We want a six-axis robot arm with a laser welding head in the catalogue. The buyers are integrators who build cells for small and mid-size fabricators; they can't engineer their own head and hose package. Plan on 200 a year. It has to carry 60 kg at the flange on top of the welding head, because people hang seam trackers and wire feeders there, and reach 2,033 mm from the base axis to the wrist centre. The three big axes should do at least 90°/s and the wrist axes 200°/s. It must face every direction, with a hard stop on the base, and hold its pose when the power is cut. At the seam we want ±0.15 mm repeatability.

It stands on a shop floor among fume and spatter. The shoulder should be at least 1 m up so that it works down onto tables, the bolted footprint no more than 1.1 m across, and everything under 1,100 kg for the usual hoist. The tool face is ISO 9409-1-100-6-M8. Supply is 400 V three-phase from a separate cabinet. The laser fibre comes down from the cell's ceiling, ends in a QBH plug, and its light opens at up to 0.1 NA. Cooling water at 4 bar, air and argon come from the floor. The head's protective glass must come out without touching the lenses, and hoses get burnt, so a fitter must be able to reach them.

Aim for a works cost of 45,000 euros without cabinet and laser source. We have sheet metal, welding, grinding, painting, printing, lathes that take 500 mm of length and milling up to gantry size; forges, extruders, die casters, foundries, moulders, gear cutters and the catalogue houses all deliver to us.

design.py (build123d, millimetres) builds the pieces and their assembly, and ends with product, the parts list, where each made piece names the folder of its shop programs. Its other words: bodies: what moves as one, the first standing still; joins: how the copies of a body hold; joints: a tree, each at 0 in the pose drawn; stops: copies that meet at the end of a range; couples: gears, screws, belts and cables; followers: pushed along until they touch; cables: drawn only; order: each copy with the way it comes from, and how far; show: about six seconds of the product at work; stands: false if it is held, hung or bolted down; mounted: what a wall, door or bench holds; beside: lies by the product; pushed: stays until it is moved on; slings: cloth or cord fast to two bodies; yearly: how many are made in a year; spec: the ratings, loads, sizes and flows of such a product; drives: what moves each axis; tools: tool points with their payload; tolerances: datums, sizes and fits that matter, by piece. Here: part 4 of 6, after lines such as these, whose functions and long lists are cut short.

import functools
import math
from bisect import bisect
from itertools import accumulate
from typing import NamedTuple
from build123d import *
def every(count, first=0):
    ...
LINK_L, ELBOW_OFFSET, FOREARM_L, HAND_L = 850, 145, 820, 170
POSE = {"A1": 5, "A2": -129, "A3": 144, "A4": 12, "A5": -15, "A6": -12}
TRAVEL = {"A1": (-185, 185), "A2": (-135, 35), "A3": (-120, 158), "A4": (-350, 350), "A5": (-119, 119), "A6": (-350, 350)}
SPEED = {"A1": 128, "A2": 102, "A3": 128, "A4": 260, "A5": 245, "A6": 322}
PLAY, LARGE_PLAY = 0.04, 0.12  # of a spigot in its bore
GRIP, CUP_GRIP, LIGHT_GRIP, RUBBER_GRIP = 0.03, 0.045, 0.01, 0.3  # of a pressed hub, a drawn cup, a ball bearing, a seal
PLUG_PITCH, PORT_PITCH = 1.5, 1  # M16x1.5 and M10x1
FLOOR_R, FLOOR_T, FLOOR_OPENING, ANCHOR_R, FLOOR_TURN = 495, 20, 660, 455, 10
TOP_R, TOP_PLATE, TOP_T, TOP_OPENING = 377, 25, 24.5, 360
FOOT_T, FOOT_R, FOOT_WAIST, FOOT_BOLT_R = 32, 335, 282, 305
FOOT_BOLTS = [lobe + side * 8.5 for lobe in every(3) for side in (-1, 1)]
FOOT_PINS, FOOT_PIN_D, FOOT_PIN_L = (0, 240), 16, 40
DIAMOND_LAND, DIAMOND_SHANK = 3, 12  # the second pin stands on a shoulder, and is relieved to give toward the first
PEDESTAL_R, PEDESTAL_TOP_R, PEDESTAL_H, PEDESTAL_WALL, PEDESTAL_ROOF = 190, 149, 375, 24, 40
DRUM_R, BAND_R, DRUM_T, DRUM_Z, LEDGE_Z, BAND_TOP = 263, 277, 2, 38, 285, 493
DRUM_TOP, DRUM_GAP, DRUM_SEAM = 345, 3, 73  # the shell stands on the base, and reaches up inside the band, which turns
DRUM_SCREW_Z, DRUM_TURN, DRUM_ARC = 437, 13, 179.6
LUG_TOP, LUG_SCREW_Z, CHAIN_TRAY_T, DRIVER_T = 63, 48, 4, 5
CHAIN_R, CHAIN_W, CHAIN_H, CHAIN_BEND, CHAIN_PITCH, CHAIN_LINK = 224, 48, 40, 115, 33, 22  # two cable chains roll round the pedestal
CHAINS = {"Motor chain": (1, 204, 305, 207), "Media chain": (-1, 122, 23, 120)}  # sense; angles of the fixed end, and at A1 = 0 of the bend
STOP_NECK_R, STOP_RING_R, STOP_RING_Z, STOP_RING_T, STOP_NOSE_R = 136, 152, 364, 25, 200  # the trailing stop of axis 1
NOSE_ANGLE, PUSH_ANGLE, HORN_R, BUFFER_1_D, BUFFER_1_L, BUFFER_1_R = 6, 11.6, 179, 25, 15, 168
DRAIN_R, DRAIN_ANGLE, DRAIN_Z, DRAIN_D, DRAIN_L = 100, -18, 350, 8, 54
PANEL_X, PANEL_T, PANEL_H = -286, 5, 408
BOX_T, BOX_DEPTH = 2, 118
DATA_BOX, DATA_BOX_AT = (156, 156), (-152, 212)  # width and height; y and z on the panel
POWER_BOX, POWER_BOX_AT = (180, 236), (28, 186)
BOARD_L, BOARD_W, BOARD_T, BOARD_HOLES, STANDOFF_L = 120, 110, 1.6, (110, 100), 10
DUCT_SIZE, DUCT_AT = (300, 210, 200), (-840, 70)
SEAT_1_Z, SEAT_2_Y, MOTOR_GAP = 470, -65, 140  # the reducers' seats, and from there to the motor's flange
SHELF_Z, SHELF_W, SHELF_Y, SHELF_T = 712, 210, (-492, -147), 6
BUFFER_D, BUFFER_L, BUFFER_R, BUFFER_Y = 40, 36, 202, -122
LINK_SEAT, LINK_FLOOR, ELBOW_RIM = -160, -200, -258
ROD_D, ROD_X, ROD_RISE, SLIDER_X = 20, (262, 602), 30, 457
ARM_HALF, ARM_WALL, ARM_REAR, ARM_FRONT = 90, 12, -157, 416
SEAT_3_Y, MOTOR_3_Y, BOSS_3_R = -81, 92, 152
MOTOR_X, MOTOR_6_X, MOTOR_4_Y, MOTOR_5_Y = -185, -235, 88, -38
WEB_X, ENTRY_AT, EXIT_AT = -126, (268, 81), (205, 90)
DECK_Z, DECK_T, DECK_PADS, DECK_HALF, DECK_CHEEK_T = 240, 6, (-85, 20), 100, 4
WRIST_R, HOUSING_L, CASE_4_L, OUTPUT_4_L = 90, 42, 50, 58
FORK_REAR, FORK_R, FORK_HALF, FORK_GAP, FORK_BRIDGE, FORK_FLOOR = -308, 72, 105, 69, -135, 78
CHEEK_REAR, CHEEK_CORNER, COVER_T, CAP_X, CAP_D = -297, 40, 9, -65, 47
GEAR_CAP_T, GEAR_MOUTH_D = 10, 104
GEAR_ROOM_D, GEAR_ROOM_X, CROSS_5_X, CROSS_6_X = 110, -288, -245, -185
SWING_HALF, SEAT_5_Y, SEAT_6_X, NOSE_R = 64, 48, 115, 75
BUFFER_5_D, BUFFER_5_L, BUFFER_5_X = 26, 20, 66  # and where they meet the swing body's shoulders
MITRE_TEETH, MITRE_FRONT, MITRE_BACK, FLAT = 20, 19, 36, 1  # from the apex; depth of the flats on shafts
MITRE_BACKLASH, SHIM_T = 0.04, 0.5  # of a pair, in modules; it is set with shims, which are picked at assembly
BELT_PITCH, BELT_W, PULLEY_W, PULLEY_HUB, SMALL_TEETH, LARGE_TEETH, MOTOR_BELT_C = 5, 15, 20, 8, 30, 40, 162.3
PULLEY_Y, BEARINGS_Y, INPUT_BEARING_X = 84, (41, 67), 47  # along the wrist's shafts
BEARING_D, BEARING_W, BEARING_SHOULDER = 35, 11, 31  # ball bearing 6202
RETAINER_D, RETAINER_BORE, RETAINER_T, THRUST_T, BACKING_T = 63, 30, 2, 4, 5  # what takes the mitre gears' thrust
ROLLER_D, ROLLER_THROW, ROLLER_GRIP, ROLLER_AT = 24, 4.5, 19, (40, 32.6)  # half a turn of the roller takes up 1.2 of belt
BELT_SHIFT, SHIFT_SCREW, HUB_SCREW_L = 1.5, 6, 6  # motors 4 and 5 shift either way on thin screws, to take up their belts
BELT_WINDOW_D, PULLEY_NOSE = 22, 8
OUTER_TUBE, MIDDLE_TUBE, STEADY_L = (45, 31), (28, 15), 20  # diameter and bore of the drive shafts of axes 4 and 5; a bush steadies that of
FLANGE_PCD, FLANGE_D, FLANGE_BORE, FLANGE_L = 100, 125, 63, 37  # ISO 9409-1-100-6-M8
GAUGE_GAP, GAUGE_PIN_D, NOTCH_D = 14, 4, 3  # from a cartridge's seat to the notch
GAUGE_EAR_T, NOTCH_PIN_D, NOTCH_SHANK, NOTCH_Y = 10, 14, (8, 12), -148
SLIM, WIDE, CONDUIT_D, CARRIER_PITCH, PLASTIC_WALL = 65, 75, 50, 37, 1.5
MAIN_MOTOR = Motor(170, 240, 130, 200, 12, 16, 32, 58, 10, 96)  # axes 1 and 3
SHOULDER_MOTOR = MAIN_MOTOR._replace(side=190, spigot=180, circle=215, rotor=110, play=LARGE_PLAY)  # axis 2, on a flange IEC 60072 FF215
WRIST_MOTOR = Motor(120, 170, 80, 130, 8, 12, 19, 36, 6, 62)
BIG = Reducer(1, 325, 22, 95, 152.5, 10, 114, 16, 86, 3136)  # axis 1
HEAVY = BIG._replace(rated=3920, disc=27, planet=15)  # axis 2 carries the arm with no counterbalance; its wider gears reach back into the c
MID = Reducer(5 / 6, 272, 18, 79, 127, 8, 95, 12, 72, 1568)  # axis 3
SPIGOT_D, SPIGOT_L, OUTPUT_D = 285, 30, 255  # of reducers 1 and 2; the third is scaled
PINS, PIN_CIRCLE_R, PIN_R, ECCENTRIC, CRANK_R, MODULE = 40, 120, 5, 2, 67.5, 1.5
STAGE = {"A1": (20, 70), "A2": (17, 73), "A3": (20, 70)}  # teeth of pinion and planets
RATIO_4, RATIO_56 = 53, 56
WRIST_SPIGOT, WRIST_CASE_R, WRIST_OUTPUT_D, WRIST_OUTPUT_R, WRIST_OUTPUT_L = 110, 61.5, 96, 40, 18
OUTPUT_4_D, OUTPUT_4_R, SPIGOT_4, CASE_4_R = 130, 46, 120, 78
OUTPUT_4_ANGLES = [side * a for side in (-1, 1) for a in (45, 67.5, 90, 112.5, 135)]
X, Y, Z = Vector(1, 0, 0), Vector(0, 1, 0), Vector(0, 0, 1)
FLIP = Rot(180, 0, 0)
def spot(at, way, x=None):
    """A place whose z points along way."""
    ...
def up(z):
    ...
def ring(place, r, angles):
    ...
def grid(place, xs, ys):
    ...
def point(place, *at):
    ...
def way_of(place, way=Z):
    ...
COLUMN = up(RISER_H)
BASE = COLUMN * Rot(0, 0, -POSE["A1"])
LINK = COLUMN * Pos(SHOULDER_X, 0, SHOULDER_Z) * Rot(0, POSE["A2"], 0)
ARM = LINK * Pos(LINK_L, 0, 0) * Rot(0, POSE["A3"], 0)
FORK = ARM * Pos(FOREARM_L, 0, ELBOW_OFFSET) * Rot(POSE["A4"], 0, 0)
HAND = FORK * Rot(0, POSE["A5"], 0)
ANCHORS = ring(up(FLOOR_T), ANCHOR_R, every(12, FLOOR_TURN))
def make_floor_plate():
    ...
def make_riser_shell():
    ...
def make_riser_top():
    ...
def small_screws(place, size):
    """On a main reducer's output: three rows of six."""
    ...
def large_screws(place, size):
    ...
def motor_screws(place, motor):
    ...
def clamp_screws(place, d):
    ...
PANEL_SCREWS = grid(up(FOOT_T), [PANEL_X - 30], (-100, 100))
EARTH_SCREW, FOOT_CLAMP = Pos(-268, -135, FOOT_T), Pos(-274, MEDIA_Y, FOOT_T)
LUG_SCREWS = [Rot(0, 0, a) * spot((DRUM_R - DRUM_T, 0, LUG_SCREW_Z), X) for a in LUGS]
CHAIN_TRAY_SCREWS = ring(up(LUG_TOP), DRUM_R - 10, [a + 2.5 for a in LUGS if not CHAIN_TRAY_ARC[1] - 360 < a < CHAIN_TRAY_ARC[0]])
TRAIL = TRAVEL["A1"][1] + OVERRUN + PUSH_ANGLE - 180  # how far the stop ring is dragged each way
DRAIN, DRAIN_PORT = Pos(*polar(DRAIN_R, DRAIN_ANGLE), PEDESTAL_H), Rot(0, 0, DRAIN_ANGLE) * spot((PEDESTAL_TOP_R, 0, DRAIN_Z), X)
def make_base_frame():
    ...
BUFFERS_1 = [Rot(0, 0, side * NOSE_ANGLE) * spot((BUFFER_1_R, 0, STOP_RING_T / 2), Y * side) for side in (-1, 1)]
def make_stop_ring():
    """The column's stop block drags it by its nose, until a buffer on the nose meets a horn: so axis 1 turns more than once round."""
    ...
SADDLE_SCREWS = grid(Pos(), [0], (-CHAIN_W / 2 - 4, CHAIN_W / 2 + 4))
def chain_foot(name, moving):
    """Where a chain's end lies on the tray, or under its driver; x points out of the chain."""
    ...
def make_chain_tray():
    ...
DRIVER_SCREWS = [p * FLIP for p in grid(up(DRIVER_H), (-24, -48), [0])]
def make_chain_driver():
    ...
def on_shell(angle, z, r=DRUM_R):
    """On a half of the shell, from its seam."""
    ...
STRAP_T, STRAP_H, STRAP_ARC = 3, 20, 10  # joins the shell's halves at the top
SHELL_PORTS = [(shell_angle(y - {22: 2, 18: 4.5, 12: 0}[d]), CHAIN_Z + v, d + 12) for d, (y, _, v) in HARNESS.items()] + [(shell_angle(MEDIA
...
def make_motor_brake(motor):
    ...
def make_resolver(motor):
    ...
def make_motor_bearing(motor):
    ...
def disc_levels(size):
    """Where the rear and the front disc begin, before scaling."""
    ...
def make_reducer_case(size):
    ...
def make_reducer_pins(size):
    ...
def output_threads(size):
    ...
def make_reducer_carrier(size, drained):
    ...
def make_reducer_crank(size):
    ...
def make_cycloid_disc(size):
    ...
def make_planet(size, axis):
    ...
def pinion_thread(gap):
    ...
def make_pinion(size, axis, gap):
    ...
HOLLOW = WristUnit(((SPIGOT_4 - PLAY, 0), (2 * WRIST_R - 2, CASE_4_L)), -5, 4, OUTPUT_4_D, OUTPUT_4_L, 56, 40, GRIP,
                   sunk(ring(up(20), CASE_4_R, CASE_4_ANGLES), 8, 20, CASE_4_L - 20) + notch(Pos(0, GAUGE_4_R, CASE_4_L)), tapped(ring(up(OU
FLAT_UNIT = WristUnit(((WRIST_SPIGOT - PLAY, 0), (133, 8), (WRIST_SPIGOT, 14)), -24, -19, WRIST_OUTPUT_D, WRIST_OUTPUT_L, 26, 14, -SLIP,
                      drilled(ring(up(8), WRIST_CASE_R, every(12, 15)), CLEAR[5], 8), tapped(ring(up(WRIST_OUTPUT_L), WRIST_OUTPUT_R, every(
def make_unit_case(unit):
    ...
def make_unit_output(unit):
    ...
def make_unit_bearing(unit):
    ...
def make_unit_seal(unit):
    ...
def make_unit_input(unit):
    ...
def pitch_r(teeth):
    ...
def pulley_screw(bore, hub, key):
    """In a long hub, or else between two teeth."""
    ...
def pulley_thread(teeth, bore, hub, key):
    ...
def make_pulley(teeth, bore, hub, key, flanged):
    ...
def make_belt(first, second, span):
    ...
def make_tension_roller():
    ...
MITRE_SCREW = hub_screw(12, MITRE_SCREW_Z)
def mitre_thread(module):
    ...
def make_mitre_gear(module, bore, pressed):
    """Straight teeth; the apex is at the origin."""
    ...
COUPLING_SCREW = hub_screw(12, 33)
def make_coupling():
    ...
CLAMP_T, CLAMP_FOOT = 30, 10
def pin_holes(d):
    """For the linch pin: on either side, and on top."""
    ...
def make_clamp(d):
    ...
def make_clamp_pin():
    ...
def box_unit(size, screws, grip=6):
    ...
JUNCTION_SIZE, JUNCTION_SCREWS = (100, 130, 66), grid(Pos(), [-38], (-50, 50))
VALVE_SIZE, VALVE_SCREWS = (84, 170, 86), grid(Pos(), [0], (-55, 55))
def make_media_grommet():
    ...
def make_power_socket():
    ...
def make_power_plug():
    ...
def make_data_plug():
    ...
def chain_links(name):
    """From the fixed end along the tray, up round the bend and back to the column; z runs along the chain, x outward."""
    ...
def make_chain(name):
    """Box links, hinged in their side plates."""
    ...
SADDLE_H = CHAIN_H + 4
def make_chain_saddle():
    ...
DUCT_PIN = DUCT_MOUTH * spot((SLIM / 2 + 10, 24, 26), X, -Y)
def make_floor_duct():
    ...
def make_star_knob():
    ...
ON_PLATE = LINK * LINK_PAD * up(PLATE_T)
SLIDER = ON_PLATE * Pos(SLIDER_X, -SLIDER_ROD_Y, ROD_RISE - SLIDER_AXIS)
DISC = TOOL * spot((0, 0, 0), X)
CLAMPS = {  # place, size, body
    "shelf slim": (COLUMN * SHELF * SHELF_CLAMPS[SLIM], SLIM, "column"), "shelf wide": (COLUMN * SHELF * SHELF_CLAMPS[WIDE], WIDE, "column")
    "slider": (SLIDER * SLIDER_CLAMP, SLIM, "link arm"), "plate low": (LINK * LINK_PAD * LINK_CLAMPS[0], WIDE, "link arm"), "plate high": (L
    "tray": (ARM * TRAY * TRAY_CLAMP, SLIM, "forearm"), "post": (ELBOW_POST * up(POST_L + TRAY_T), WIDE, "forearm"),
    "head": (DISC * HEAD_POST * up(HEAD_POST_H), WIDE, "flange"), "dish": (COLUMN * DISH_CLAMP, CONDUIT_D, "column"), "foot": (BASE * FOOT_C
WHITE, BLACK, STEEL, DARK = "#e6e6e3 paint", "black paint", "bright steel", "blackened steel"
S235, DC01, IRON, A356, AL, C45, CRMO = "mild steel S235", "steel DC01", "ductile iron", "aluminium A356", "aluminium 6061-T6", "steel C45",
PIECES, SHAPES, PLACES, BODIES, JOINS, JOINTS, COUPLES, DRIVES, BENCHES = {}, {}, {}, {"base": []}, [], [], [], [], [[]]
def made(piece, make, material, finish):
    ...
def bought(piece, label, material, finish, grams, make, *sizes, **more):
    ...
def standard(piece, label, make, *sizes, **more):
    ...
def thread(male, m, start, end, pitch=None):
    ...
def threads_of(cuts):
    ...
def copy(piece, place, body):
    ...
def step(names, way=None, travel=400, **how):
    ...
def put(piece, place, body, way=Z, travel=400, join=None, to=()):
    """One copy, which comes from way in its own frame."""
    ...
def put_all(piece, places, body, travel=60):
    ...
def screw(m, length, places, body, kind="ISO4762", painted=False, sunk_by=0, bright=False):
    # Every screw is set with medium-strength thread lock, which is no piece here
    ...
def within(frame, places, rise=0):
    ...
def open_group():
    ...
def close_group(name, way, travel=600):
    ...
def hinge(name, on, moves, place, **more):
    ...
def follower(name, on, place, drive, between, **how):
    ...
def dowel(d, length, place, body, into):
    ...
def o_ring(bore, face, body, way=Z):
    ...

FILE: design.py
def bearing(number, place, inner_body, outer_body, housing, shaft=None, travel=120):
    bore, d, width, grams = {6202: (15, BEARING_D, BEARING_W, 45), 6805: (25, 37, 7, 22), 6808: (40, 52, 7, 32), 6812: (60, 78, 10, 104)}[number]
    label = f"deep groove ball bearing {number}-2RS, {bore} x {d} x {width}"
    inner, outer = step([copy(bought(f"Bearing {number} {side} ring", label, "bearing steel", STEEL, share * grams, make_bearing_ring, bore, d, width, side == "inner"), place, body)
                         for side, share, body in (("inner", 0.25, inner_body), ("outer", 0.75, outer_body))], way_of(place), travel)
    JOINS.extend([[outer, housing, "press"]] + ([[inner, shaft, "press"]] if shaft else []))
    return inner


def servo(motor, place, rotor_place, body, rotor_body):
    """Housing with stator, brake, resolver and bearings, and the rotor."""
    size, label, kg = (("Main", "AC servo motor 400 V 6.9 kW, 22 N m, peak 55 N m, 3000 rpm, with holding brake 36 N m 24 V, shaft seal, resolver and thermistor", 23) if motor is MAIN_MOTOR else
                       ("Shoulder", "AC servo motor 400 V 8.8 kW, 28 N m, peak 70 N m, 3000 rpm, with holding brake 45 N m 24 V, shaft seal, resolver and thermistor", 29) if motor is SHOULDER_MOTOR else
                       ("Wrist", "AC servo motor 400 V 1.5 kW, 4.8 N m, peak 12 N m, 3000 rpm, with holding brake 7 N m 24 V, resolver and thermistor", 6.5))
    part = lambda name, material, finish, share, make: bought(f"{size} motor {name}", label, material, finish, share * kg * 10, make, motor)
    names = [copy(part("housing", "aluminium", BLACK, 22, make_motor_housing), place, body), copy(part("rotor", "steel", STEEL, 22, make_motor_rotor), rotor_place, rotor_body),
             copy(part("stator", "electrical steel", "copper", 40, make_motor_stator), place, body), copy(part("brake", "steel", DARK, 12, make_motor_brake), place, body),
             copy(part("resolver", "electrical steel", "copper", 0.8, make_resolver), place, body),
             *[copy(part("bearing", "bearing steel", STEEL, 1, make_motor_bearing), place * up(z), body) for z in (4, 0.78 * motor.length)]]
    return step(names, way_of(place) if BENCHES[-1] else None, 300)[:2]


def screw_on(motor, place, body):
    screw(motor.screw, 25 if motor is WRIST_MOTOR else 35, motor_screws(place * up(motor.flange), motor), body)


def drive(axis, motor, rated, peak, **more):
    DRIVES.append({"joint": axis, "by": motor, "rated": rated, "peak": peak, "speed": SPEED[axis], "brake": True, **more})


def main_ratio(axis):
    return 1 + PINS * STAGE[axis][1] / STAGE[axis][0]


def reducer_part(axis, size, name, finish, kg, make, *sizes, material="alloy steel", **more):
    label = f"two-stage cycloidal reducer {axis}, {main_ratio(axis):.0f} to 1, {size.rated} N m, with angular contact main bearings"
    return bought(f"Reducer {axis[1]} {name}", label, material, finish, round(1000 * kg * size.scale ** 3), make, *sizes, **more)


def main_reducer(axis, size, case, output, case_body, output_body, sense, way):
    """sense: how the output turns about the reducer's own z when the axis turns forward."""
    k, (sun, planet), part = size.scale, STAGE[axis], functools.partial(reducer_part, axis, size)
    (rear, front), wider = disc_levels(size), size.disc / BIG.disc
    o_ring(SPIGOT_D * k, case, case_body)
    names = [copy(part("case", WHITE, 10 + 2.5 * wider, make_reducer_case, size), case, case_body), copy(part("carrier", STEEL, 17 + wider, make_reducer_carrier, size, axis == "A1", threads=threads_of(output_threads(size))), output, output_body),
             copy(part("pins", STEEL, 1.1 * wider, make_reducer_pins, size), case, case_body),
             copy(part("lip seal", "black rubber", 0.1, make_ring, OUTPUT_D * k, 272 * k, 73 * k, 80 * k, material="rubber NBR"), case, case_body),
             *[copy(part("main bearing", STEEL, 1.3, make_ring, 224 * k + PLAY, 264 * k, 0, 15 * k), case * up(z * k), case_body) for z in (rear - 17, 57)]]
    cranks = []
    discs = [copy(part("cycloid disc", DARK, 3.2 * wider, make_cycloid_disc, size), output * Rot(0, 0, turn) * Pos(ECCENTRIC * k, 0, z * k), f"{axis} disc {n}") for n, turn, z in ((1, 0, rear), (2, 180, front))]
    for n, (angle, place) in enumerate(zip(every(3), ring(output, CRANK_R * k, every(3))), 1):
        body = f"{axis} crank {n}"
        cranks.append(copy(part("crank", DARK, 0.6 * wider, make_reducer_crank, size), place, body))
        names.append(copy(part("planet", STEEL, 0.05 * size.planet, make_planet, size, axis), place * Rot(0, 0, angle * (1 + sun / planet) + 180 - 180 / planet), body))
        follower(body, output_body, place, f"{axis} rotor", [names[-1], f"Reducer {axis[1]} pinion-1"], ratio=-PINS / main_ratio(axis), unit=True)
    for n, side in ((1, 1), (2, -1)):
        follower(f"{axis} disc {n}", f"{axis} crank 1", output * Pos((CRANK_R + side * ECCENTRIC) * k, 0, 22 * n * k), f"{axis} crank 1", [discs[n - 1], cranks[0]], ratio=-1, unit=True)
    step(names + cranks + discs, way)
    return names


def main_motor(axis, frame, size, reducer, case, output, face, body, sense, rated, peak):
    gap = round((face.position - case.position).length)
    o_ring(frame.spigot, face, body)
    open_group()
    motor = servo(frame, face, output * up(-gap) * FLIP, body, f"{axis} rotor")
    pinion = put(reducer_part(axis, size, "pinion", STEEL, 0.7, make_pinion, size, axis, gap, threads=threads_of(pinion_thread(gap))), output, f"{axis} rotor")
    screw(6, 8, [output * cut.place for cut in pinion_thread(gap)], f"{axis} rotor", "ISO4026")
    close_group(f"motor {axis}", way_of(face), 400)
    screw_on(frame, face, body)
    follower(f"{axis} rotor", body, case, axis, [pinion, reducer[6]], ratio=sense * main_ratio(axis), unit=True)
    drive(axis, motor, rated, peak)


def wrist_reducer(unit, case, output, cam, case_body, output_body, input_body):
    name, label, kg = (("Hollow reducer", f"hollow cycloidal reducer, {RATIO_4} to 1, 495 N m, with crossed roller bearing and zero notch, sealed and greased for life", 8) if unit is HOLLOW else
                       ("Flat reducer", f"flat cycloidal reducer, {RATIO_56} to 1, 245 N m, with crossed roller bearing", 3))
    part = lambda what, finish, share, make, material="alloy steel", **more: bought(f"{name} {what}", label, material, finish, share * kg * 10, make, unit, **more)
    return step([copy(part("input", DARK, 5, make_unit_input), cam, input_body), copy(part("output", STEEL, 48, make_unit_output, threads=threads_of(unit.threads)), output, output_body),
                 copy(part("case", WHITE, 40, make_unit_case), case, case_body), copy(part("crossed roller bearing", STEEL, 4.5, make_unit_bearing), case, case_body),
                 copy(part("lip seal", "black rubber", 0.5, make_unit_seal, "rubber NBR"), case, case_body)], way_of(case))


def buffers(frame, places, body):
    for place in within(frame, places):
        put(bought("Stop buffer", "rubber buffer 40 x 36, stud M8", "rubber", "black rubber", 70, make_stud_part, 8, 15, (BUFFER_D, BUFFER_L), threads=thread(True, 8, 0, -15)), place, body, Z, 20)


def oil_plugs(frame, places, body):
    for place in within(frame, places):  # the oil or grease behind them is no piece here
        put(bought("Oil plug", "screw plug M16x1.5 with bonded seal", "steel", "zinc steel", 22, make_oil_plug, threads=thread(True, 16, 0, -12, PLUG_PITCH)), place, body, Z, 30)


def gauge(place, body, travel=GAUGE_GAP + 2):
    put(bought("Gauge cartridge", "zeroing gauge cartridge M8 with sprung pin and cap", "steel", WHITE, 14, make_gauge, threads=thread(True, 8, 0, -8)), place, body, Z, travel)


def grommet(bore, d, length, place, body, wall):
    """A rubber sleeve in a hole that goes down from its place."""
    piece = bought(f"Grommet {bore}x{d}", f"rubber grommet {bore} x {d} x {length}", "rubber", "black rubber", math.ceil((d * d - bore * bore) * length / 1100), make_ring, bore, d + RUBBER_GRIP, -length, 0)
    put(piece, place, body, Z, length + 14, "press", [wall])


CLAMP_COPIES, SLINGS, SPANS = {}, [], {}


def clamp(name, pin_on_top=False):
    place, d, body = CLAMPS[name]
    label = f"clamp for hose carrier {d}, with linch pin" if d != CONDUIT_D else "clamp for conduit 50"
    names = [copy(bought(f"Clamp {d}", label, "PA6", "black plastic", 2 * d, make_clamp, d), place, body)]
    if d != CONDUIT_D:
        pin = pin_holes(d)[2 if pin_on_top else name == "tray"]
        names.append(copy(bought(f"Linch pin {d}", label, "steel", "zinc steel", 12, make_clamp_pin), place * pin, body))
    CLAMP_COPIES[name] = step(names, way_of(place, Z if name != "tray" else Y), 200)[0]
    screw(6, 16, clamp_screws(place * up(CLAMP_FOOT), d), body, sunk_by=d + 8)


def lay(piece, bodies, holders):
    name, = step([copy(piece, Pos(), bodies[0])], in_place="threaded")
    JOINS.extend([name, CLAMP_COPIES.get(holder, holder), "clamp"] for holder in holders)
    SPANS[piece] = bodies
    if len(bodies) == 2:
        SLINGS.append([name, *bodies])


def pulley(teeth, bore, hub, place, body, key=0, way=Z, flanged=True):
    """One pulley of each pair is plain, so that the belt slides on and off."""
    piece = bought(f"{'Flanged' if flanged else 'Plain'} pulley {teeth}T bore {bore}" + (" long hub" if hub > PULLEY_HUB else ""),
                   f"timing pulley HTD 5M, {teeth} teeth, 15 mm belt, bore {bore} with {'keyway and lead-in cone' if key else 'flat'}, hub {hub}, {'flanged' if flanged else 'plain'}",
                   "steel", DARK, 8 * teeth, make_pulley, teeth, bore, hub, key, flanged, threads=threads_of(pulley_thread(teeth, bore, hub, key)))
    name = put(piece, place, body, way, 150)
    screw(5, HUB_SCREW_L, [place * pulley_screw(bore, hub, key) * up(HUB_SCREW_L)], body, "ISO4026", sunk_by=14)
    return name


def belt(first, second, span, place, body):
    length = BELT_PITCH * round((2 * span + (pitch_r(first) - pitch_r(second)) ** 2 / span) / BELT_PITCH + (first + second) / 2)
    piece = bought(f"Toothed belt {length}", f"timing belt HTD 5M, 15 wide, endless, {length} long", "rubber", "black rubber", length // 18, make_belt, first, second, span, flexible=True)
    return step([copy(piece, place, body)], in_place="wound")[0]  # it is slid on over the plain pulley


def mitre(module, bore, pressed):
    """A gear that is fitted inside a housing slides on, and has a set screw."""
    name, label = f"Mitre gear m{module} bore {bore}", f"mitre gear, module {module}, {MITRE_TEETH} teeth, case-hardened, bore {bore} with flat"
    return bought(name + " tapped" * (not pressed), label + " and thread M4" * (not pressed), "case-hardening steel 16MnCr5", STEEL, 40 * module, make_mitre_gear, module, bore, pressed,
                  **({} if pressed else {"threads": threads_of(mitre_thread(module))}))


def shim_mitre(place, body):
    put(bought("Shim ring", f"shim ring 12 x 18 x {SHIM_T}, steel, DIN 988", "steel", STEEL, 0.6, make_ring, 12.1, 18, 0, SHIM_T), place * up(MITRE_BACK), body, -Z, 40)


def lock_mitre(place, body):
    screw(4, 8, [place * MITRE_SCREW * up(8)], body, "ISO4026", sunk_by=4)


# With the link arm leaning back, the controller keeps axis 3 above -30, or the elbow post would meet motor 1
# It also keeps the forearm carrier from winding round the wrist, by limits for axes 4 and 6 that a trial must still find; each carrier is longer than the greatest distance of its clamps
# The ranges are the controller's; just beyond them axes 1, 2, 3 and 5 meet their buffers
for axis, on, moves, place in (("A1", "base", "column", COLUMN * up(PEDESTAL_H + 60)), ("A2", "column", "link arm", LINK * spot((0, -100, 0), Y)), ("A3", "link arm", "forearm", ARM * spot((0, -110, 0), Y)),
                               ("A4", "forearm", "fork", ARM * along_arm(OUTPUT_4_X - 18)), ("A5", "fork", "swing body", FORK * spot((0, 0, 0), Y)), ("A6", "swing body", "flange", HAND * SEAT_6)):
    hinge(axis, on, moves, place, range=[end - POSE[axis] for end in TRAVEL[axis]])

# ---------------------------------------------------------------- riser (MIG fillet welds), base and column
floor_plate = put(made("Floor plate", make_floor_plate, S235, WHITE), Pos(), "base")
riser_shell = put(made("Riser shell", make_riser_shell, S235, WHITE), up(FLOOR_T) * Rot(0, 0, 110), "base", join="weld", to=[floor_plate])
riser_top = put(made("Riser top", make_riser_top, S235, "#b5b2a6 paint"), BASE * up(-TOP_T), "base", join="weld", to=[riser_shell])
anchors = put_all(bought("Floor anchor", "bonded anchor rod M16, as it stands out of the floor", "steel", "zinc steel", 95, make_ring, 0, 16, -FLOOR_T, 40, threads=thread(True, 16, 40, 0)), ANCHORS, "base", 100)
put_all(standard("Washer M16", "ISO7089 M16", make_ring, 17, 30, 0, 3), ANCHORS, "base")
put_all(standard("Nut M16", "ISO4032 M16", make_nut, 16, 24, 14.8), within(Pos(), ANCHORS, 3), "base")
ROUND_PIN, DIAMOND_PIN = ring(BASE, FOOT_BOLT_R, FOOT_PINS)
dowel(FOOT_PIN_D, FOOT_PIN_L, ROUND_PIN, "base", riser_top)
put(bought("Diamond pin", f"diamond locating pin {FOOT_PIN_D} x {FOOT_PIN_L}, shank {DIAMOND_SHANK} r6, hardened and ground", "steel", STEEL, 37, make_diamond_pin),
    spot(DIAMOND_PIN.position, Z, ROUND_PIN.position - DIAMOND_PIN.position), "base", Z, 60, "press", [riser_top])
open_group()
column = put(made("Column", make_column, IRON, WHITE), COLUMN, "column")
reducer_1 = main_reducer("A1", BIG, COLUMN * SEAT_1, COLUMN * SEAT_1, "column", "base", 1, -Z)
screw(10, 40, ring(COLUMN * SEAT_1 * up(BIG.flange_t), BIG.case_r, every(24)), "column", painted=True)
for place in within(COLUMN * STOP_BLOCK, STOP_BLOCK_PINS):
    dowel(12, 30, place, "column", column)
stop_block = put(made("Stop block", make_stop_block, C45, DARK), COLUMN * STOP_BLOCK, "column", -Y)
screw(16, 50, within(COLUMN * STOP_BLOCK, STOP_BLOCK_SCREWS, STOP_BLOCK_GRIP), "column")
gauge(COLUMN * STOP_BLOCK * GAUGE_1, "column")  # it and the drain valve are reached with the drum's front halves off
for foot in (COLUMN * chain_foot(name, True) for name in CHAINS):
    put(made("Chain driver", make_chain_driver, S235, BLACK), foot, "column", -Z)
    screw(8, 16, within(foot, DRIVER_SCREWS, DRIVER_T), "column")
open_group()
base_frame = put(made("Base frame", make_base_frame, IRON, WHITE), BASE, "base")
put(made("Chain tray", make_chain_tray, S235, BLACK), BASE * up(LUG_TOP), "base")
screw(4, 12, within(BASE, CHAIN_TRAY_SCREWS, CHAIN_TRAY_T), "base", "ISO7380")
o_ring(DRAIN_D + 2, BASE * DRAIN, "base")  # the oil of axis 1 runs out, and is pumped in, through the reducer's output; the column's plug vents it
put(bought("Drain valve", "oil drain valve M10x1 with hose nipple and cap", "brass", "brass", 25, make_stud_part, 10, 8, (16, 8), (12, 24), threads=thread(True, 10, 0, -8, PORT_PITCH)), BASE * DRAIN_PORT, "base", Z, 30)
open_group()
STOP_RING = BASE * up(STOP_RING_Z) * Rot(0, 0, 180)
stop_ring = put(made("Stop ring", make_stop_ring, S235, DARK), STOP_RING, "stop ring")  # it runs greased

buffer_1 = bought("Ring buffer", f"rubber buffer {BUFFER_1_D} x {BUFFER_1_L}, stud M6", "rubber", "black rubber", 16, make_stud_part, 6, 10, (BUFFER_1_D, BUFFER_1_L), threads=thread(True, 6, 0, -10))
ring_buffers = [put(buffer_1, place, "stop ring", Z, 20) for place in within(STOP_RING, BUFFERS_1)]
close_group("stop ring", Z, 100)
hinge("trailing stop", "base", "stop ring", STOP_RING * up(STOP_RING_T / 2), range=[-TRAIL, TRAIL])
close_group("base frame", -Z)
roof = COLUMN * SEAT_1 * up(BIG.length + PEDESTAL_ROOF)
screw(10, 55, small_screws(roof, BIG), "base", painted=True)
screw(16, 60, large_screws(roof, BIG), "base", painted=True)
close_group("base and column", Z)
for place in ring(BASE * up(FOOT_T), FOOT_BOLT_R, FOOT_BOLTS):  # before the hoist lets go, or the column could tip
    put(standard("Washer M20", "ISO7089 M20", make_ring, 21, 37, 0, 3), place, "base", Z, 40)
    screw(20, 60, [place * up(3)], "base", "ISO4017")
main_motor("A1", MAIN_MOTOR, BIG, reducer_1, COLUMN * SEAT_1, COLUMN * SEAT_1, COLUMN * MOTOR_1, "column", 1, 2600, 6500)
saddle = bought("Chain saddle", f"end clamp with tie comb for cable chain {CHAIN_W} x {CHAIN_H}", "PA6", "black plastic", 22, make_chain_saddle)
for name in CHAINS:
    saddles, links = [], len(chain_links(name))
    for foot, body in ((BASE * chain_foot(name, False), "base"), (COLUMN * chain_foot(name, True) * FLIP, "column")):
        saddles.append(put(saddle, foot, body, Z, 50))
        screw(4, 50, within(foot, SADDLE_SCREWS, SADDLE_H), body)
    lay(bought(name, f"cable carrier for rotary travel {CHAIN_W} x {CHAIN_H}, bend radius {CHAIN_BEND}, {links} links", "PA6", "black plastic", 14 * links, make_chain, name, flexible=True), ("base", "column"), saddles)
REAR_SHELL, FRONT_SHELL = (BASE * up(DRUM_Z) * Rot(0, 0, turn) for turn in every(2, DRUM_SEAM))
over_bolts = lambda half: [14 * Z, way_of(half, 400 * Y)]  # a half comes in above the foot bolts' heads, and then down
step([copy(made("Drum shell", make_drum_shell, DC01, BLACK), FRONT_SHELL, "base")], path=over_bolts(FRONT_SHELL))
rear_shell, = step([copy(made("Rear drum shell", make_rear_drum_shell, DC01, BLACK), REAR_SHELL, "base")], path=over_bolts(REAR_SHELL))
for angle, z, d in SHELL_PORTS:
    grommet(d - 6, d, 8, REAR_SHELL * on_shell(angle, z, DRUM_R + 2), "base", rear_shell)
for place in within(BASE, LUG_SCREWS, DRUM_T):
    screw(6, 12, [place], "base", "ISO7380")
for half in (REAR_SHELL, FRONT_SHELL):
    put(made("Seam strap", make_seam_strap, DC01, BLACK), half * up(DRUM_TOP - DRUM_Z - STRAP_H) * Rot(0, 0, -STRAP_ARC / 2), "base", X, 40)
    for side in (-1, 1):
        screw(4, 6, [half * on_shell(side * STRAP_ARC / 4, DRUM_TOP - STRAP_H / 2, DRUM_R + STRAP_T)], "base", "ISO7380")
for n, turn in enumerate(every(2, DRUM_TURN + BAND_HOLES[0]), 1):  # two halves, TIG welded
    half = COLUMN * Rot(0, 0, turn)
    open_group()
    ledge = put(made("Drum ledge", make_drum_ledge, DC01, BLACK), half * up(LEDGE_Z), "column")
    put(made("Drum band", make_drum_band, DC01, BLACK), half * up(BAND_Z), "column", join="weld", to=[ledge])
    close_group(f"band half {n}", way_of(half, Y))
for place in within(COLUMN, DRUM_SCREWS, DRUM_T):
    screw(6, 12, [place], "column", "ISO7380", bright=True)
put(bought("Earth lug", "ring terminal M8, 16 mm2", "copper", "tin", 3, make_ring, 8.4, 17, 0, 2), BASE * EARTH_SCREW, "base", Z, 30)
screw(8, 16, [BASE * EARTH_SCREW * up(2)], "base")

# ---------------------------------------------------------------- connector boxes
panel = put(made("Connector panel", make_connector_panel, S235, BLACK), BASE * PANEL, "base", Y, 80)
screw(8, 16, within(BASE, PANEL_SCREWS, PANEL_T), "base")
screw(5, 6, within(BASE * PANEL, TAB_SCREWS), "base", bright=True)
grommet(12, 16, PANEL_T + 3, BASE * PANEL * PANEL_PORTS[12], "base", panel)
clamp("foot", True)


def cable_gland(m):
    return bought(f"Cable gland M{m}", f"low screw-in cable entry M{m} with clamping membrane, IP65, cable {m - 14} to {m - 7}", "PA6", "black plastic", 0.4 * m,
                  functools.partial(make_stud_part, bore=m - 6), m, 9, (m + 7, 5), (m + 3, 12), threads=thread(True, m, 0, -9, 1.5))


def nut_behind(piece, place, box):
    """It comes down the middle of its box; under a lid it goes straight on."""
    if not box:
        return put(piece, place, "base", Z, 20)
    step([copy(piece, place, "base")], path=[way_of(place) * 20, point(box, 0, 0, BOX_DEPTH / 2) - point(place, 0, 0, 20), way_of(box) * BOX_DEPTH])


def feed_through(piece, m, port, box=None):
    put(piece, port, "base", Z, 40)
    af, grams = {12: (15, 2.5), 25: (30, 8), 32: (36, 10)}[m]
    nut_behind(bought(f"Lock nut M{m}", f"hex lock nut M{m}x1.5", "brass", "nickel", grams, make_nut, m, af, 3.5, threads=thread(False, m, 0, 3.5, 1.5)), port * up(-BOX_T) * FLIP, box)


def bolt_through(length, places, grip, box=None):
    screw(4, length, places, "base", bright=bool(box))
    for place in places:
        nut_behind(standard("Nut M4", "ISO4032 M4", make_nut, 4, 7, 3.2), place * up(-grip) * FLIP, box)


def earth_stud(place, sheet):
    """The sheet is masked round it when it is coated."""
    put(standard("Earth stud", "STUD M4x10", make_ring, 0, 4, 0, 10), place, "base", -Z, 30, "press", [sheet])
    put(bought("Earth tag", "ring terminal M4, 4 mm2", "copper", "tin", 0.6, make_ring, 4.3, 10, 0, 1), place * up(BOX_T), "base", Z, 30)
    put(standard("Nut M4", "ISO4032 M4", make_nut, 4, 7, 3.2), place * up(BOX_T + 1), "base", Z, 30)


for name, make, make_lid, face, size, ports in (("Data", make_data_box, make_data_lid, DATA_FACE, DATA_BOX, {12: DATA_PORTS[1]}), ("Power", make_power_box, make_power_lid, POWER_FACE, POWER_BOX, POWER_PORTS)):
    face = BASE * PANEL * face
    open_group()
    box = put(made(f"{name} box", make, DC01, BLACK), face, "base")
    for d, port in ports.items():
        feed_through(cable_gland(GLAND_D[d]), GLAND_D[d], face * port, face)
    bolt_through(8, within(face, WALL_SCREWS[name]), BOX_T, face)
    for place in lid_screws(up(BOX_DEPTH - BOX_T), size):  # under the lips
        moves = (-10 * Z, -Y * math.copysign(20, place.position.Y), 40 * Z)
        nut, = step([copy(standard("Clinch nut", "CLINCH M4", make_clinch_nut), face * place * FLIP, "base")], path=[way_of(face, move) for move in moves])
        JOINS.append([nut, box, "press"])
    if name == "Power":
        earth_stud(face * EARTH_STUD, box)
    else:
        feed_through(bought("Box vent", "pressure compensation vent M12x1.5", "brass", "brass", 12, make_stud_part, VENT_D, 7, (18, 5), threads=thread(True, VENT_D, 0, -7, 1.5)), VENT_D, face * DATA_VENT, face)
    close_group(f"{name.lower()} box", way_of(face))
    screw(5, 8, box_screws(face * up(BOX_T), size), "base", sunk_by=BOX_DEPTH)
    if name == "Data":
        JOINS.extend([post, box, "press"] for post in put_all(standard("Standoff", f"STANDOFF M3x{STANDOFF_L}", make_ring, 3, 4.2, 0, STANDOFF_L), within(face, STANDOFFS), "base", 200))
        put(made("Resolver board", make_resolver_board, "FR4", "green plastic"), face * up(STANDOFF_L), "base")
        screw(3, 6, within(face, STANDOFFS, STANDOFF_L + BOARD_T), "base", sunk_by=BOX_DEPTH)
    open_group()
    cover = put(made(f"{name} lid", make_lid, DC01, BLACK), face * up(BOX_DEPTH), "base")
    if name == "Power":
        earth_stud(face * EARTH_STUD * up(BOX_DEPTH + BOX_T) * FLIP, cover)
        label = "keyed heavy-duty connector 24B, IP65, with locking levers and modular inserts: 9 contacts 690 V 40 A, 24 contacts 500 V 16 A, earth"
        step([copy(bought(part, label, "aluminium", BLACK, 380, shape), face * POWER_SOCKET, "base") for part, shape in (("Power socket", make_power_socket), ("Power plug", make_power_plug))], way_of(face), 40)
        bolt_through(12, within(face * POWER_SOCKET, POWER_SOCKET_SCREWS, 4), 4 + BOX_T)
    else:
        label = "keyed panel socket M25 with angled plug, 12 pins, 24 V 3 A"
        feed_through(bought("Data socket", label, "brass", "nickel", 90, make_stud_part, PORT_D, 9, (32, 6), (27, 26), threads=thread(True, PORT_D, 0, -9, 1.5)), PORT_D, face * DATA_PORTS[0])
        put(bought("Data plug", label, "PA6", "black plastic", 30, make_data_plug), face * DATA_PORTS[0], "base", Z, 40)
    close_group(f"{name.lower()} lid", way_of(face), 100)
    screw(4, 8, lid_screws(face * up(BOX_DEPTH + BOX_T), size), "base")
label = "floor duct end 210 x 200 with clamp and linch pin for hose carrier 65"
duct, _ = step([copy(bought("Floor duct", label, "galvanised steel", "zinc steel", 3600, make_floor_duct), Pos(*DUCT_AT), "base"),
                copy(bought("Duct linch pin", label, "steel", "zinc steel", 12, make_clamp_pin), Pos(*DUCT_AT) * DUCT_PIN, "base")], Z)

# ---------------------------------------------------------------- shoulder and link arm
OUTPUT_2 = LINK * spot((0, SEAT_2_Y, 0), -Y)
reducer_2 = main_reducer("A2", HEAVY, COLUMN * SEAT_2, OUTPUT_2, "column", "link arm", -1, -Y)
screw(10, 40, ring(COLUMN * SEAT_2 * up(HEAVY.flange_t), HEAVY.case_r, every(24)), "column", painted=True)
main_motor("A2", SHOULDER_MOTOR, HEAVY, reducer_2, COLUMN * SEAT_2, OUTPUT_2, COLUMN * MOTOR_2, "column", -1, 3900, 7800)  # the servo drive's current limit sets the peak
buffers(COLUMN, BUFFERS_2, "column")
oil_plugs(COLUMN, COLUMN_PLUGS, "column")
screw(10, 12, [COLUMN * GUSSET_SCREW], "column", bright=True)
put(made("Shoulder notch pin", make_shoulder_notch_pin, C45, WHITE), COLUMN * SHOULDER * NOTCH_2, "column", Z, 30, "press", [column])
link_arm = put(made("Link arm", make_link_arm, A356, WHITE), LINK, "link arm", -Y)
for place in within(LINK, LINK_GAUGES):
    gauge(place, "link arm", 220)
floor = OUTPUT_2 * up(SEAT_2_Y - LINK_FLOOR)
screw(10, 55, small_screws(floor, HEAVY), "link arm", painted=True)
screw(16, 60, large_screws(floor, HEAVY), "link arm", painted=True)

# ---------------------------------------------------------------- forearm
OUTPUT_3 = LINK * spot((LINK_L, SEAT_3_Y, 0), -Y)
open_group()
forearm = put(made("Forearm", make_forearm, A356, WHITE), ARM, "forearm")
reducer_3 = main_reducer("A3", MID, ARM * SEAT_3, OUTPUT_3, "forearm", "link arm", 1, -Y)
screw(8, 35, ring(ARM * SEAT_3 * up(MID.flange_t), MID.case_r, every(24)), "forearm", painted=True)
main_motor("A3", MAIN_MOTOR, MID, reducer_3, ARM * SEAT_3, OUTPUT_3, ARM * MOTOR_3, "forearm", 1, 1560, 3900)
buffers(ARM, BUFFERS_3, "forearm")
oil_plugs(ARM, FOREARM_PLUGS, "forearm")
put(made("Elbow notch pin", make_elbow_notch_pin, C45, WHITE), ARM * NOTCH_3, "forearm", Z, 30, "press", [forearm])
close_group("forearm", Y)
floor = OUTPUT_3 * up(SEAT_3_Y - LINK_FLOOR)
screw(8, 50, small_screws(floor, MID), "link arm", painted=True)
screw(12, 55, large_screws(floor, MID), "link arm", painted=True)

# ---------------------------------------------------------------- drive shafts and axis 4
OUTER, INNER = ARM * along_arm(0), FORK * spot((-FOREARM_L, 0, 0), X)  # z along the forearm, from the elbow
SHAFT_4 = OUTER * Rot(0, 0, -90)  # its flats look down the belt room


def welded_shaft(name, make_rear, make_front, place, body):
    """Its journals are ground after welding, between centres."""
    open_group()
    front = put(made(f"{name} front end", make_front, C45, STEEL), place, body)
    rear = put(made(f"{name} rear end", make_rear, C45, STEEL), place, body, -Z, 100, "weld", [front])
    close_group(f"{name.lower()} shaft", way_of(place), 900)
    return rear, front


rear_ring = bearing(6808, OUTER * up(WEB_X + 7) * FLIP, "A4 shaft", "forearm", forearm)
outer_rear, outer_shaft = welded_shaft("Outer", make_outer_rear_end, make_outer_front_end, SHAFT_4, "A4 shaft")
JOINS.append([rear_ring, outer_rear, "press"])
put(bought("Needle bearing HK2512", "drawn cup needle bearing HK2512", "bearing steel", STEEL, 21, make_ring, 25 + PLAY, 32 + CUP_GRIP, 0, 12), OUTER * up(PULLEY_4_X), "A4 shaft", -Z, 100, "press", [outer_rear])
open_group()
wrist_housing = put(made("Wrist housing", make_wrist_housing, AL, WHITE), OUTER * up(ARM_FRONT), "forearm")
bearing(6808, OUTER * up(ARM_FRONT + 2) * FLIP, "A4 shaft", "forearm", wrist_housing, outer_shaft)
put(bought("Input lip seal", "radial lip seal for a shaft of 40 in a bore of 62, nbr", "rubber NBR", "black rubber", 18, make_ring, 40 - RUBBER_GRIP, 62 + RUBBER_GRIP, 0, INPUT_SEAL_W), OUTER * up(INPUT_SEAL_X), "forearm", Z, 60, "press", [wrist_housing])
close_group("wrist housing", way_of(OUTER))
screw(8, 50, within(OUTER * up(ARM_FRONT), HOUSING_SCREWS), "forearm", painted=True)
SEAT_4 = up(ARM_FRONT + HOUSING_L)
reducer_4 = wrist_reducer(HOLLOW, OUTER * SEAT_4, INNER * SEAT_4, SHAFT_4 * SEAT_4, "forearm", "fork", "A4 shaft")
JOINS.append([reducer_4[0], outer_shaft, "press"])
screw(8, 35, ring(OUTER * SEAT_4 * up(20), CASE_4_R, CASE_4_ANGLES), "forearm", painted=True)
follower("A4 shaft", "forearm", OUTER * up(ARM_FRONT), "A4", reducer_4[:2], ratio=-RATIO_4, unit=True)
middle_rear, middle_shaft = welded_shaft("Middle", make_middle_rear_end, make_middle_front_end, INNER, "A5 shaft")
steady = bought("Steady bush", f"drive tube bush 12 x {MIDDLE_TUBE[1]} x {STEADY_L}: a PTFE liner in a rubber sleeve", "rubber NBR", "black rubber", 2, make_ring, 12 + LARGE_PLAY, MIDDLE_TUBE[1] + RUBBER_GRIP, 0, STEADY_L)
put(steady, INNER * up(STEADY_X), "A5 shaft", Z, 450, "press", [middle_shaft])  # it halves the inner shaft's span: the pair whirls above 7000 rpm
needle = bought("Needle bearing HK1210", "drawn cup needle bearing HK1210", "bearing steel", STEEL, 5, make_ring, 12 + PLAY, 16 + CUP_GRIP, 0, 10)
for x in NEEDLES_X:
    put(needle, INNER * up(x), "A5 shaft", Z, 100, "press", [middle_shaft])
inner_shaft = put(made("Inner shaft", make_inner_shaft, "hardened shaft steel", STEEL), INNER, "A6 rotor", -Z, 900)  # motor 6 carries its rear end, by the coupling

# ---------------------------------------------------------------- fork and its mitre gears
open_group()
fork = put(made("Fork", make_fork, A356, WHITE), FORK, "fork")
bearing(6805, FORK * FORK_SEAT * up(-BACKING_T - 7), "A5 shaft", "fork", fork, middle_shaft)
put(bought("Backing washer", "plain washer 34 x 60 x 5", "steel", "zinc steel", 75, make_ring, 34, 60, -BACKING_T, 0), FORK * FORK_SEAT, "fork", Z, 60)  # shut in by the reducer's output
close_group("fork", way_of(INNER))
for angle in OUTPUT_4_ANGLES:  # they come in beside the middle shaft
    place = INNER * up(FOREARM_L + GEAR_ROOM_X) * Rot(0, 0, angle) * Pos(OUTPUT_4_R, 0)
    step([copy(standard("Cap screw M8x30", "ISO4762 M8x30", make_screw, "ISO4762", 8, 30), place, "fork")], path=[way_of(place, move) for move in (34 * Z, -20 * X, 400 * Z)])
HALF_TOOTH = Rot(0, 0, 180 / MITRE_TEETH)


def cross_shaft(place, body, housing_body, housing):
    """Its bearings are pressed on at the bench. The gear's thrust presses the gear on its shim, and the outer bearing on the retainer."""
    open_group()
    shaft = put(made("Cross shaft", make_cross_shaft, CRMO, STEEL), place, body)
    for seated in (place * up(BEARINGS_Y[0] + BEARING_W) * FLIP, place * up(BEARINGS_Y[1])):
        bearing(6202, seated, body, housing_body, housing, shaft)
    shim_mitre(place, body)
    close_group(body, way_of(place), 150)


def retain(axis, body, screws, length):
    put(made("Bearing retainer", make_bearing_retainer, DC01, DARK), axis * up(FORK_FLOOR), body, Z, 60)
    screw(4, length, within(axis, screws, RETAINER_T), body, "ISO7380")


cross_pulleys, mitre_pairs = {}, {}
behind = {5: bought("Spacer sleeve", "spacer ring 25 x 28 x 11", "steel", STEEL, 10, make_ring, 25.1, 28, OUTPUT_4_X + BACKING_T + 7 - MITRE_5_X + MITRE_BACK, 0),
          6: bought("Thrust bearing", "needle thrust bearing with two washers, 12 x 26 x 4", "bearing steel", STEEL, 9, make_ring, 12.1, 26, PLAY - THRUST_T, 0)}
for n, module, bore, shaft, body, x in ((5, 2.5, 24, middle_shaft, "A5 shaft", MITRE_5_X), (6, 2, 12, inner_shaft, "A6 rotor", MITRE_6_X)):
    place = FORK * CROSS_SHAFTS[n] * HALF_TOOTH
    put(behind[n], INNER * up(x - MITRE_BACK), body)
    driver = put(mitre(module, bore, True), INNER * up(x) * FLIP, body, -Z, 400, "press", [shaft])
    gear, = step([copy(mitre(module, 12, False), place, f"A{n} cross shaft")], way_of(INNER))
    cross_shaft(place, f"A{n} cross shaft", "fork", fork)
    lock_mitre(place, f"A{n} cross shaft")
    retain(FORK * CROSS_SHAFTS[n], "fork", RETAINER_SCREWS[::2], 12)
    cross_pulleys[n], mitre_pairs[n] = pulley(SMALL_TEETH, 14, 0, place * up(PULLEY_Y), f"A{n} cross shaft"), [driver, gear]
# The gear room is packed with grease
put(bought("Sealing cap 110", "rubber-covered sealing cap 110 x 10", "rubber NBR", WHITE, 80, make_ring, 0, GEAR_ROOM_D + RUBBER_GRIP, -GEAR_CAP_T, 0), INNER * up(FOREARM_L + FORK_BRIDGE), "fork", Z, 300, "press", [fork])
for place in within(FORK, BUFFERS_5):
    put(bought("Sleeve buffer", f"rubber buffer {BUFFER_5_D} x {BUFFER_5_L} on a steel core, thread M8", "rubber", "black rubber", 35, make_sleeve_buffer, threads=thread(False, 8, 0, -14)),
        place * up(FORK_GAP - FORK_FLOOR), "fork", -Z, 30)
    screw(8, 20, [place], "fork", "ISO7380")
for place in (GAUGE_4, GAUGE_5):
    gauge(FORK * place, "fork")
oil_plugs(FORK, [FORK_PLUG], "fork")

# ---------------------------------------------------------------- swing body, axes 5 and 6
PIVOT, INPUT_5, INPUT_6 = HAND * spot((0, 0, 0), -Y, -X) * HALF_TOOTH.inverse(), FORK * spot((0, 0, 0), Y, -X), HAND * spot((0, 0, 0), X)
open_group()
swing_body = put(made("Swing body", make_swing_body, A356, WHITE), HAND, "swing body")
input_gear = put(mitre(2, 12, False), INPUT_6, "A6 input", X, 200)
open_group()
input_6 = put(made("Axis 6 input shaft", make_axis_6_input_shaft, CRMO, STEEL), INPUT_6, "A6 input")
bearing(6202, HAND * INPUT_SEAT * FLIP, "A6 input", "swing body", swing_body, input_6)
shim_mitre(INPUT_6, "A6 input")
close_group("A6 input", way_of(INPUT_6), 200)
lock_mitre(INPUT_6, "A6 input")
reducer_6 = wrist_reducer(FLAT_UNIT, HAND * SEAT_6, DISC * up(SEAT_6_X - HAND_L), HAND * SEAT_6, "swing body", "flange", "A6 input")
screw(5, 20, ring(HAND * SEAT_6 * up(8), WRIST_CASE_R, every(12, 15)), "swing body", painted=True)
reducer_5 = wrist_reducer(FLAT_UNIT, HAND * SEAT_5, FORK * SEAT_5, INPUT_5 * up(SEAT_5_Y), "swing body", "fork", "A5 input")
screw(5, 20, ring(HAND * SEAT_5 * up(8), WRIST_CASE_R, every(12, 15)), "swing body", painted=True)
oil_plugs(HAND, [SWING_PLUG], "swing body")
put(bought("Grease nipple", "grease nipple M8 under a cap", "steel", DARK, 30, make_stud_part, 8, 8, (14, 10), (21, 25), threads=thread(True, 8, 0, -8)), HAND * NIPPLE, "swing body", Z, 30)
close_group("swing body", way_of(INNER))
open_group()
input_5 = put(made("Axis 5 input shaft", make_axis_5_input_shaft, CRMO, STEEL), INPUT_5, "A5 input")
bearing(6202, INPUT_5 * up(BEARINGS_Y[1]), "A5 input", "fork", "Centring bush-1", input_5)
put(made("Centring bush", make_centring_bush, C45, STEEL), FORK * AXIS_5, "fork", -Z, 100)
close_group("A5 input", way_of(INPUT_5), 150)
TRUNNION_AXIS = HAND * spot((0, 0, 0), -Y)
open_group()
trunnion = put(made("Trunnion", make_trunnion, C45, STEEL), TRUNNION_AXIS, "swing body")
cross_shaft(PIVOT, "A6 pivot shaft", "swing body", trunnion)
pivot_gear = put(mitre(2, 12, False), PIVOT, "A6 pivot shaft", -Z, 60)
lock_mitre(PIVOT, "A6 pivot shaft")
close_group("trunnion", way_of(PIVOT), 150)
bearing(6812, FORK * across(0, 10 - FORK_FLOOR), "swing body", "fork", fork, trunnion)
retain(TRUNNION_AXIS, "swing body", RETAINER_SCREWS, 25)
retain(FORK * AXIS_5, "fork", RETAINER_SCREWS[::2], 12)
screw(6, 20, ring(FORK * across(0, FORK_FLOOR), WRIST_OUTPUT_R, every(12, 15)), "fork")  # only now, with both sides centred
pivot_pulley = pulley(SMALL_TEETH, 14, 0, PIVOT * up(PULLEY_Y), "A6 pivot shaft", flanged=False)

input_pulley = pulley(SMALL_TEETH, 14, 0, INPUT_5 * up(PULLEY_Y), "A5 input", flanged=False)
fork_belts = {n: belt(SMALL_TEETH, SMALL_TEETH, -x, FORK * CROSS_SHAFTS[n] * up(PULLEY_Y), "fork") for n, x in ((5, CROSS_5_X), (6, CROSS_6_X))}
for place in within(FORK, ROLLERS):
    put(bought("Tension roller", "eccentric tension roller 24 x 18 on needles, for a screw M5", "steel", STEEL, 65, make_tension_roller), place, "fork", Z, 60)
    screw(5, 30, [place * up(ROLLER_GRIP)], "fork", sunk_by=6)
# The wrist is a differential: axis 4 also turns motors 5 and 6, and axis 5 motor 6. Each shaft here follows its own axis only
follower("A5 input", "fork", INPUT_5 * up(SEAT_5_Y), "A5", [reducer_5[0], reducer_5[2]], ratio=RATIO_56 + 1, unit=True)  # its output stands, and its case turns
follower("A5 cross shaft", "fork", FORK * CROSS_SHAFTS[5] * up(BEARINGS_Y[1]), "A5 input", [cross_pulleys[5], input_pulley], belt=fork_belts[5])
follower("A5 shaft", "fork", INNER * up(OUTPUT_4_X) * FLIP, "A5 cross shaft", mitre_pairs[5], ratio=-1)
follower("A6 input", "swing body", HAND * SEAT_6, "A6", reducer_6[:2], ratio=-RATIO_56, unit=True)
follower("A6 pivot shaft", "swing body", PIVOT * up(BEARINGS_Y[1]), "A6 input", [pivot_gear, input_gear], ratio=-1)
follower("A6 cross shaft", "fork", FORK * CROSS_SHAFTS[6] * up(BEARINGS_Y[1]), "A6 pivot shaft", [cross_pulleys[6], pivot_pulley], belt=fork_belts[6])
follower("A6 rotor", "fork", INNER * up(OUTPUT_4_X) * FLIP, "A6 cross shaft", mitre_pairs[6], ratio=-1)
sealing_cap = bought("Sealing cap 47", "rubber-covered sealing cap 47 x 7", "rubber NBR", WHITE, 15, make_ring, 0, CAP_D + RUBBER_GRIP, -7, 0)
for side in (-1, 1):  # covers, tool flange, belt housing, lids and box corners are set in sealant, which is no piece here
    face = FORK * across(0, side * FORK_HALF)
    cover = put(made("Side cover", make_side_cover, AL, WHITE), face, "fork", Z, 30)
    screw(5, 12, within(face, COVER_SCREWS, COVER_GRIP), "fork", painted=True)
    put(sealing_cap, face * Pos(CAP_X, 0, COVER_T - 1), "fork", Z, 30, "press", [cover])
tool_flange = put(made("Tool flange", make_tool_flange, C45, DARK), DISC * up(-FLANGE_L), "flange")
screw(6, 20, within(DISC * up(-FLANGE_L), FLANGE_FIXING), "flange")
put(sealing_cap, DISC * up(-FLANGE_L) * FLIP, "flange", -Z, 60, "press", [tool_flange])  # it keeps the grease in reducer 6
put(made("Gauge holder", make_gauge_holder, AL, "aluminium"), HAND * GAUGE_HOLDER, "swing body", Z, 30)
screw(4, 20, within(HAND * GAUGE_HOLDER, GAUGE_HOLDER_SCREWS, GAUGE_EAR_T), "swing body")
gauge(HAND * GAUGE_HOLDER * GAUGE_6, "swing body")

# ---------------------------------------------------------------- belts and motors behind the elbow
shaft_pulleys = {4: pulley(LARGE_TEETH, 40, PULLEY_HUB, SHAFT_4 * up(PULLEY_4_X + PULLEY_W + PULLEY_HUB) * FLIP, "A4 shaft")}
motor_belts = {}  # at the top speed of their axes the wrist motors run up to 4 % over their rated speed
for n, face, x in ((4, MOTOR_4, PULLEY_4_X), (5, MOTOR_5, PULLEY_5_X)):
    if n == 5:
        shaft_pulleys[5] = pulley(LARGE_TEETH, 25, 0, INNER * up(x + PULLEY_W) * FLIP, "A5 shaft")
    motor_belts[n] = belt(LARGE_TEETH, SMALL_TEETH, MOTOR_BELT_C, ARM * spot((x, 0, ELBOW_OFFSET), X, face.position - along_arm(MOTOR_X).position), "forearm")
# The coupling is set against this washer, which keeps the inner shaft's gear from sliding into its mate
put(bought("Thrust washer", f"plain thrust washer 12 x 24 x {THRUST_WASHER_T}, steel with a PTFE face", "steel", STEEL, 4, make_ring, 12.1, 24, -THRUST_WASHER_T, 0), INNER * up(PULLEY_5_X - LARGE_PLAY), "A6 rotor", -Z, 100)
put(bought("Coupling", "rigid shaft coupling 19 with keyway to 12 with flat", "steel", DARK, 260, make_coupling, threads=threads_of(hub_thread(COUPLING_SCREW, 18))), INNER * up(COUPLING_X), "A6 rotor", -Z, 100)
screw(5, HUB_SCREW_L, [INNER * up(COUPLING_X) * COUPLING_SCREW * up(HUB_SCREW_L)], "A6 rotor", "ISO4026", sunk_by=8)
for place in within(ARM, REAR_PINS):
    dowel(8, 20, place, "forearm", forearm)
belt_housing = put(made("Belt housing", make_belt_housing, A356, WHITE), ARM, "forearm", -X)
screw(8, 30, within(ARM, REAR_SCREWS, 18), "forearm")
for n, face, hub, rated, peak, more in ((4, MOTOR_4, PULLEY_4_X - PULLEY_5_X, 270, 670, {}), (5, MOTOR_5, 0, 245, 610, {"with": "A4"})):
    open_group()
    motor = servo(WRIST_MOTOR, ARM * face, ARM * face, "forearm", f"A{n} rotor")
    wheel = pulley(SMALL_TEETH, WRIST_MOTOR.shaft, hub, ARM * face * FLIP * up(PULLEY_5_X - MOTOR_X), f"A{n} rotor", WRIST_MOTOR.key, flanged=False)
    close_group(f"motor A{n}", way_of(ARM * face), 300)
    seats = motor_screws(ARM * face * up(WRIST_MOTOR.flange), WRIST_MOTOR)
    put_all(bought("Motor washer", "hardened washer 6.4 x 14 x 2", "steel", DARK, 2, make_ring, 6.4, 14, 0, 2), seats, "forearm", 30)
    screw(SHIFT_SCREW, 25, within(Pos(), seats, 2), "forearm")
    follower(f"A{n} rotor", "forearm", ARM * face, f"A{n} shaft", [wheel, shaft_pulleys[n]], belt=motor_belts[n])
    drive(f"A{n}", motor, rated, peak, **more)
for place, casting in zip(within(ARM, BELT_WINDOWS), (forearm, belt_housing)):
    put(bought("Sealing cap 22", "rubber-covered sealing cap 22 x 7", "rubber NBR", WHITE, 4, make_ring, 0, BELT_WINDOW_D + RUBBER_GRIP, -7, 0), place, "forearm", Z, 30, "press", [casting])
motor = servo(WRIST_MOTOR, ARM * MOTOR_6, INNER * up(MOTOR_6_X) * FLIP, "forearm", "A6 rotor")  # its keyed shaft slides into the coupling
screw_on(WRIST_MOTOR, ARM * MOTOR_6, "forearm")
drive("A6", motor, 210, 530, **{"with": "A4"})

# ---------------------------------------------------------------- brackets for the carriers
for d, place in HARNESS_HOLES.items():
    grommet(d, HARNESS_HOLE_D, 36, COLUMN * JUNCTION * place, "column", column)
put(bought("Media grommet", "slit rubber grommet 40 for six lines of 8 to 10", "rubber", "black rubber", 20, make_media_grommet), COLUMN * MEDIA_HOLE, "column", Z, 40, "press", [column])
junction = bought("Harness junction", "junction box with keyed plugs for motor, brake and resolver lines, 630 V 40 A", "aluminium", BLACK, 900, box_unit, JUNCTION_SIZE, JUNCTION_SCREWS, 8)
for place, body in ((COLUMN * JUNCTION, "column"), (ARM * EXIT, "forearm")):
    put(junction, place, body, Z, 100)
    screw(6, 16, within(place, JUNCTION_SCREWS, 8), body, sunk_by=58)
clamp("dish")
put(made("Shelf", make_shelf, S235, WHITE), COLUMN * SHELF, "column", -Y)
screw(8, 16, grid(COLUMN * SHELF_PAD * up(SHELF_T), (-45, 45), [0]), "column")
screw(10, 12, [COLUMN * SHELF * SHELF_SCREW], "column", bright=True)
clamp("shelf slim")
clamp("shelf wide")
put(made("Carrier plate", make_carrier_plate, S235, WHITE), LINK * LINK_PAD, "link arm")
screw(8, 20, within(ON_PLATE, PLATE_SCREWS), "link arm")
for place in within(ON_PLATE, HOLDERS):
    put(made("Rod holder", make_rod_holder, AL, "aluminium"), place, "link arm")
screw(8, 60, within(ON_PLATE, HOLDER_SCREWS, HOLDER_GRIP), "link arm")
put(made("Rod slider", make_rod_slider, AL, "aluminium"), SLIDER, "link arm")
put(made("Guide rod", make_guide_rod, "stainless steel 304", "stainless steel"), ON_PLATE * spot((sum(ROD_X) / 2, 0, ROD_RISE), X), "link arm", Z, 800)
screw(6, 8, within(ON_PLATE, HOLDERS, ROD_RISE + ROD_D / 2 + 8), "link arm", "ISO4026")
screw(6, 8, within(SLIDER, SLIDER_SCREWS, -10), "link arm", "ISO4026")
for name in ("slider", "plate low", "plate high"):
    clamp(name, name != "slider")
open_group()
deck = put(made("Deck", make_deck, S235, BLACK), ARM * up(DECK_Z), "forearm")
for y, way in ((-DECK_HALF, Z), (DECK_HALF + DECK_CHEEK_T, -Z)):
    put(made("Deck cheek", make_deck_cheek, S235, BLACK), ARM * spot((0, y, 0), -Y), "forearm", way, 100, "weld", [deck])
put(bought("Star knob", "star knob 25 with stud M6", "PA6", "black plastic", 8, make_star_knob, threads=thread(True, 6, 0, -DECK_T)), ARM * up(DECK_Z) * STAR_KNOB, "forearm", Z, 30)
close_group("deck", way_of(ARM))
screw(8, 20, within(ARM, DECK_SCREWS, DECK_T), "forearm")
put(bought("Valve block", "valve block for the gas that sweeps the cover glass, 24 V 6 W", "aluminium", "#77776a paint", 1800, box_unit, VALVE_SIZE, VALVE_SCREWS), ARM * up(DECK_Z) * VALVE_BOX, "forearm")
screw(6, 12, within(ARM * up(DECK_Z) * VALVE_BOX, VALVE_SCREWS, 6), "forearm")
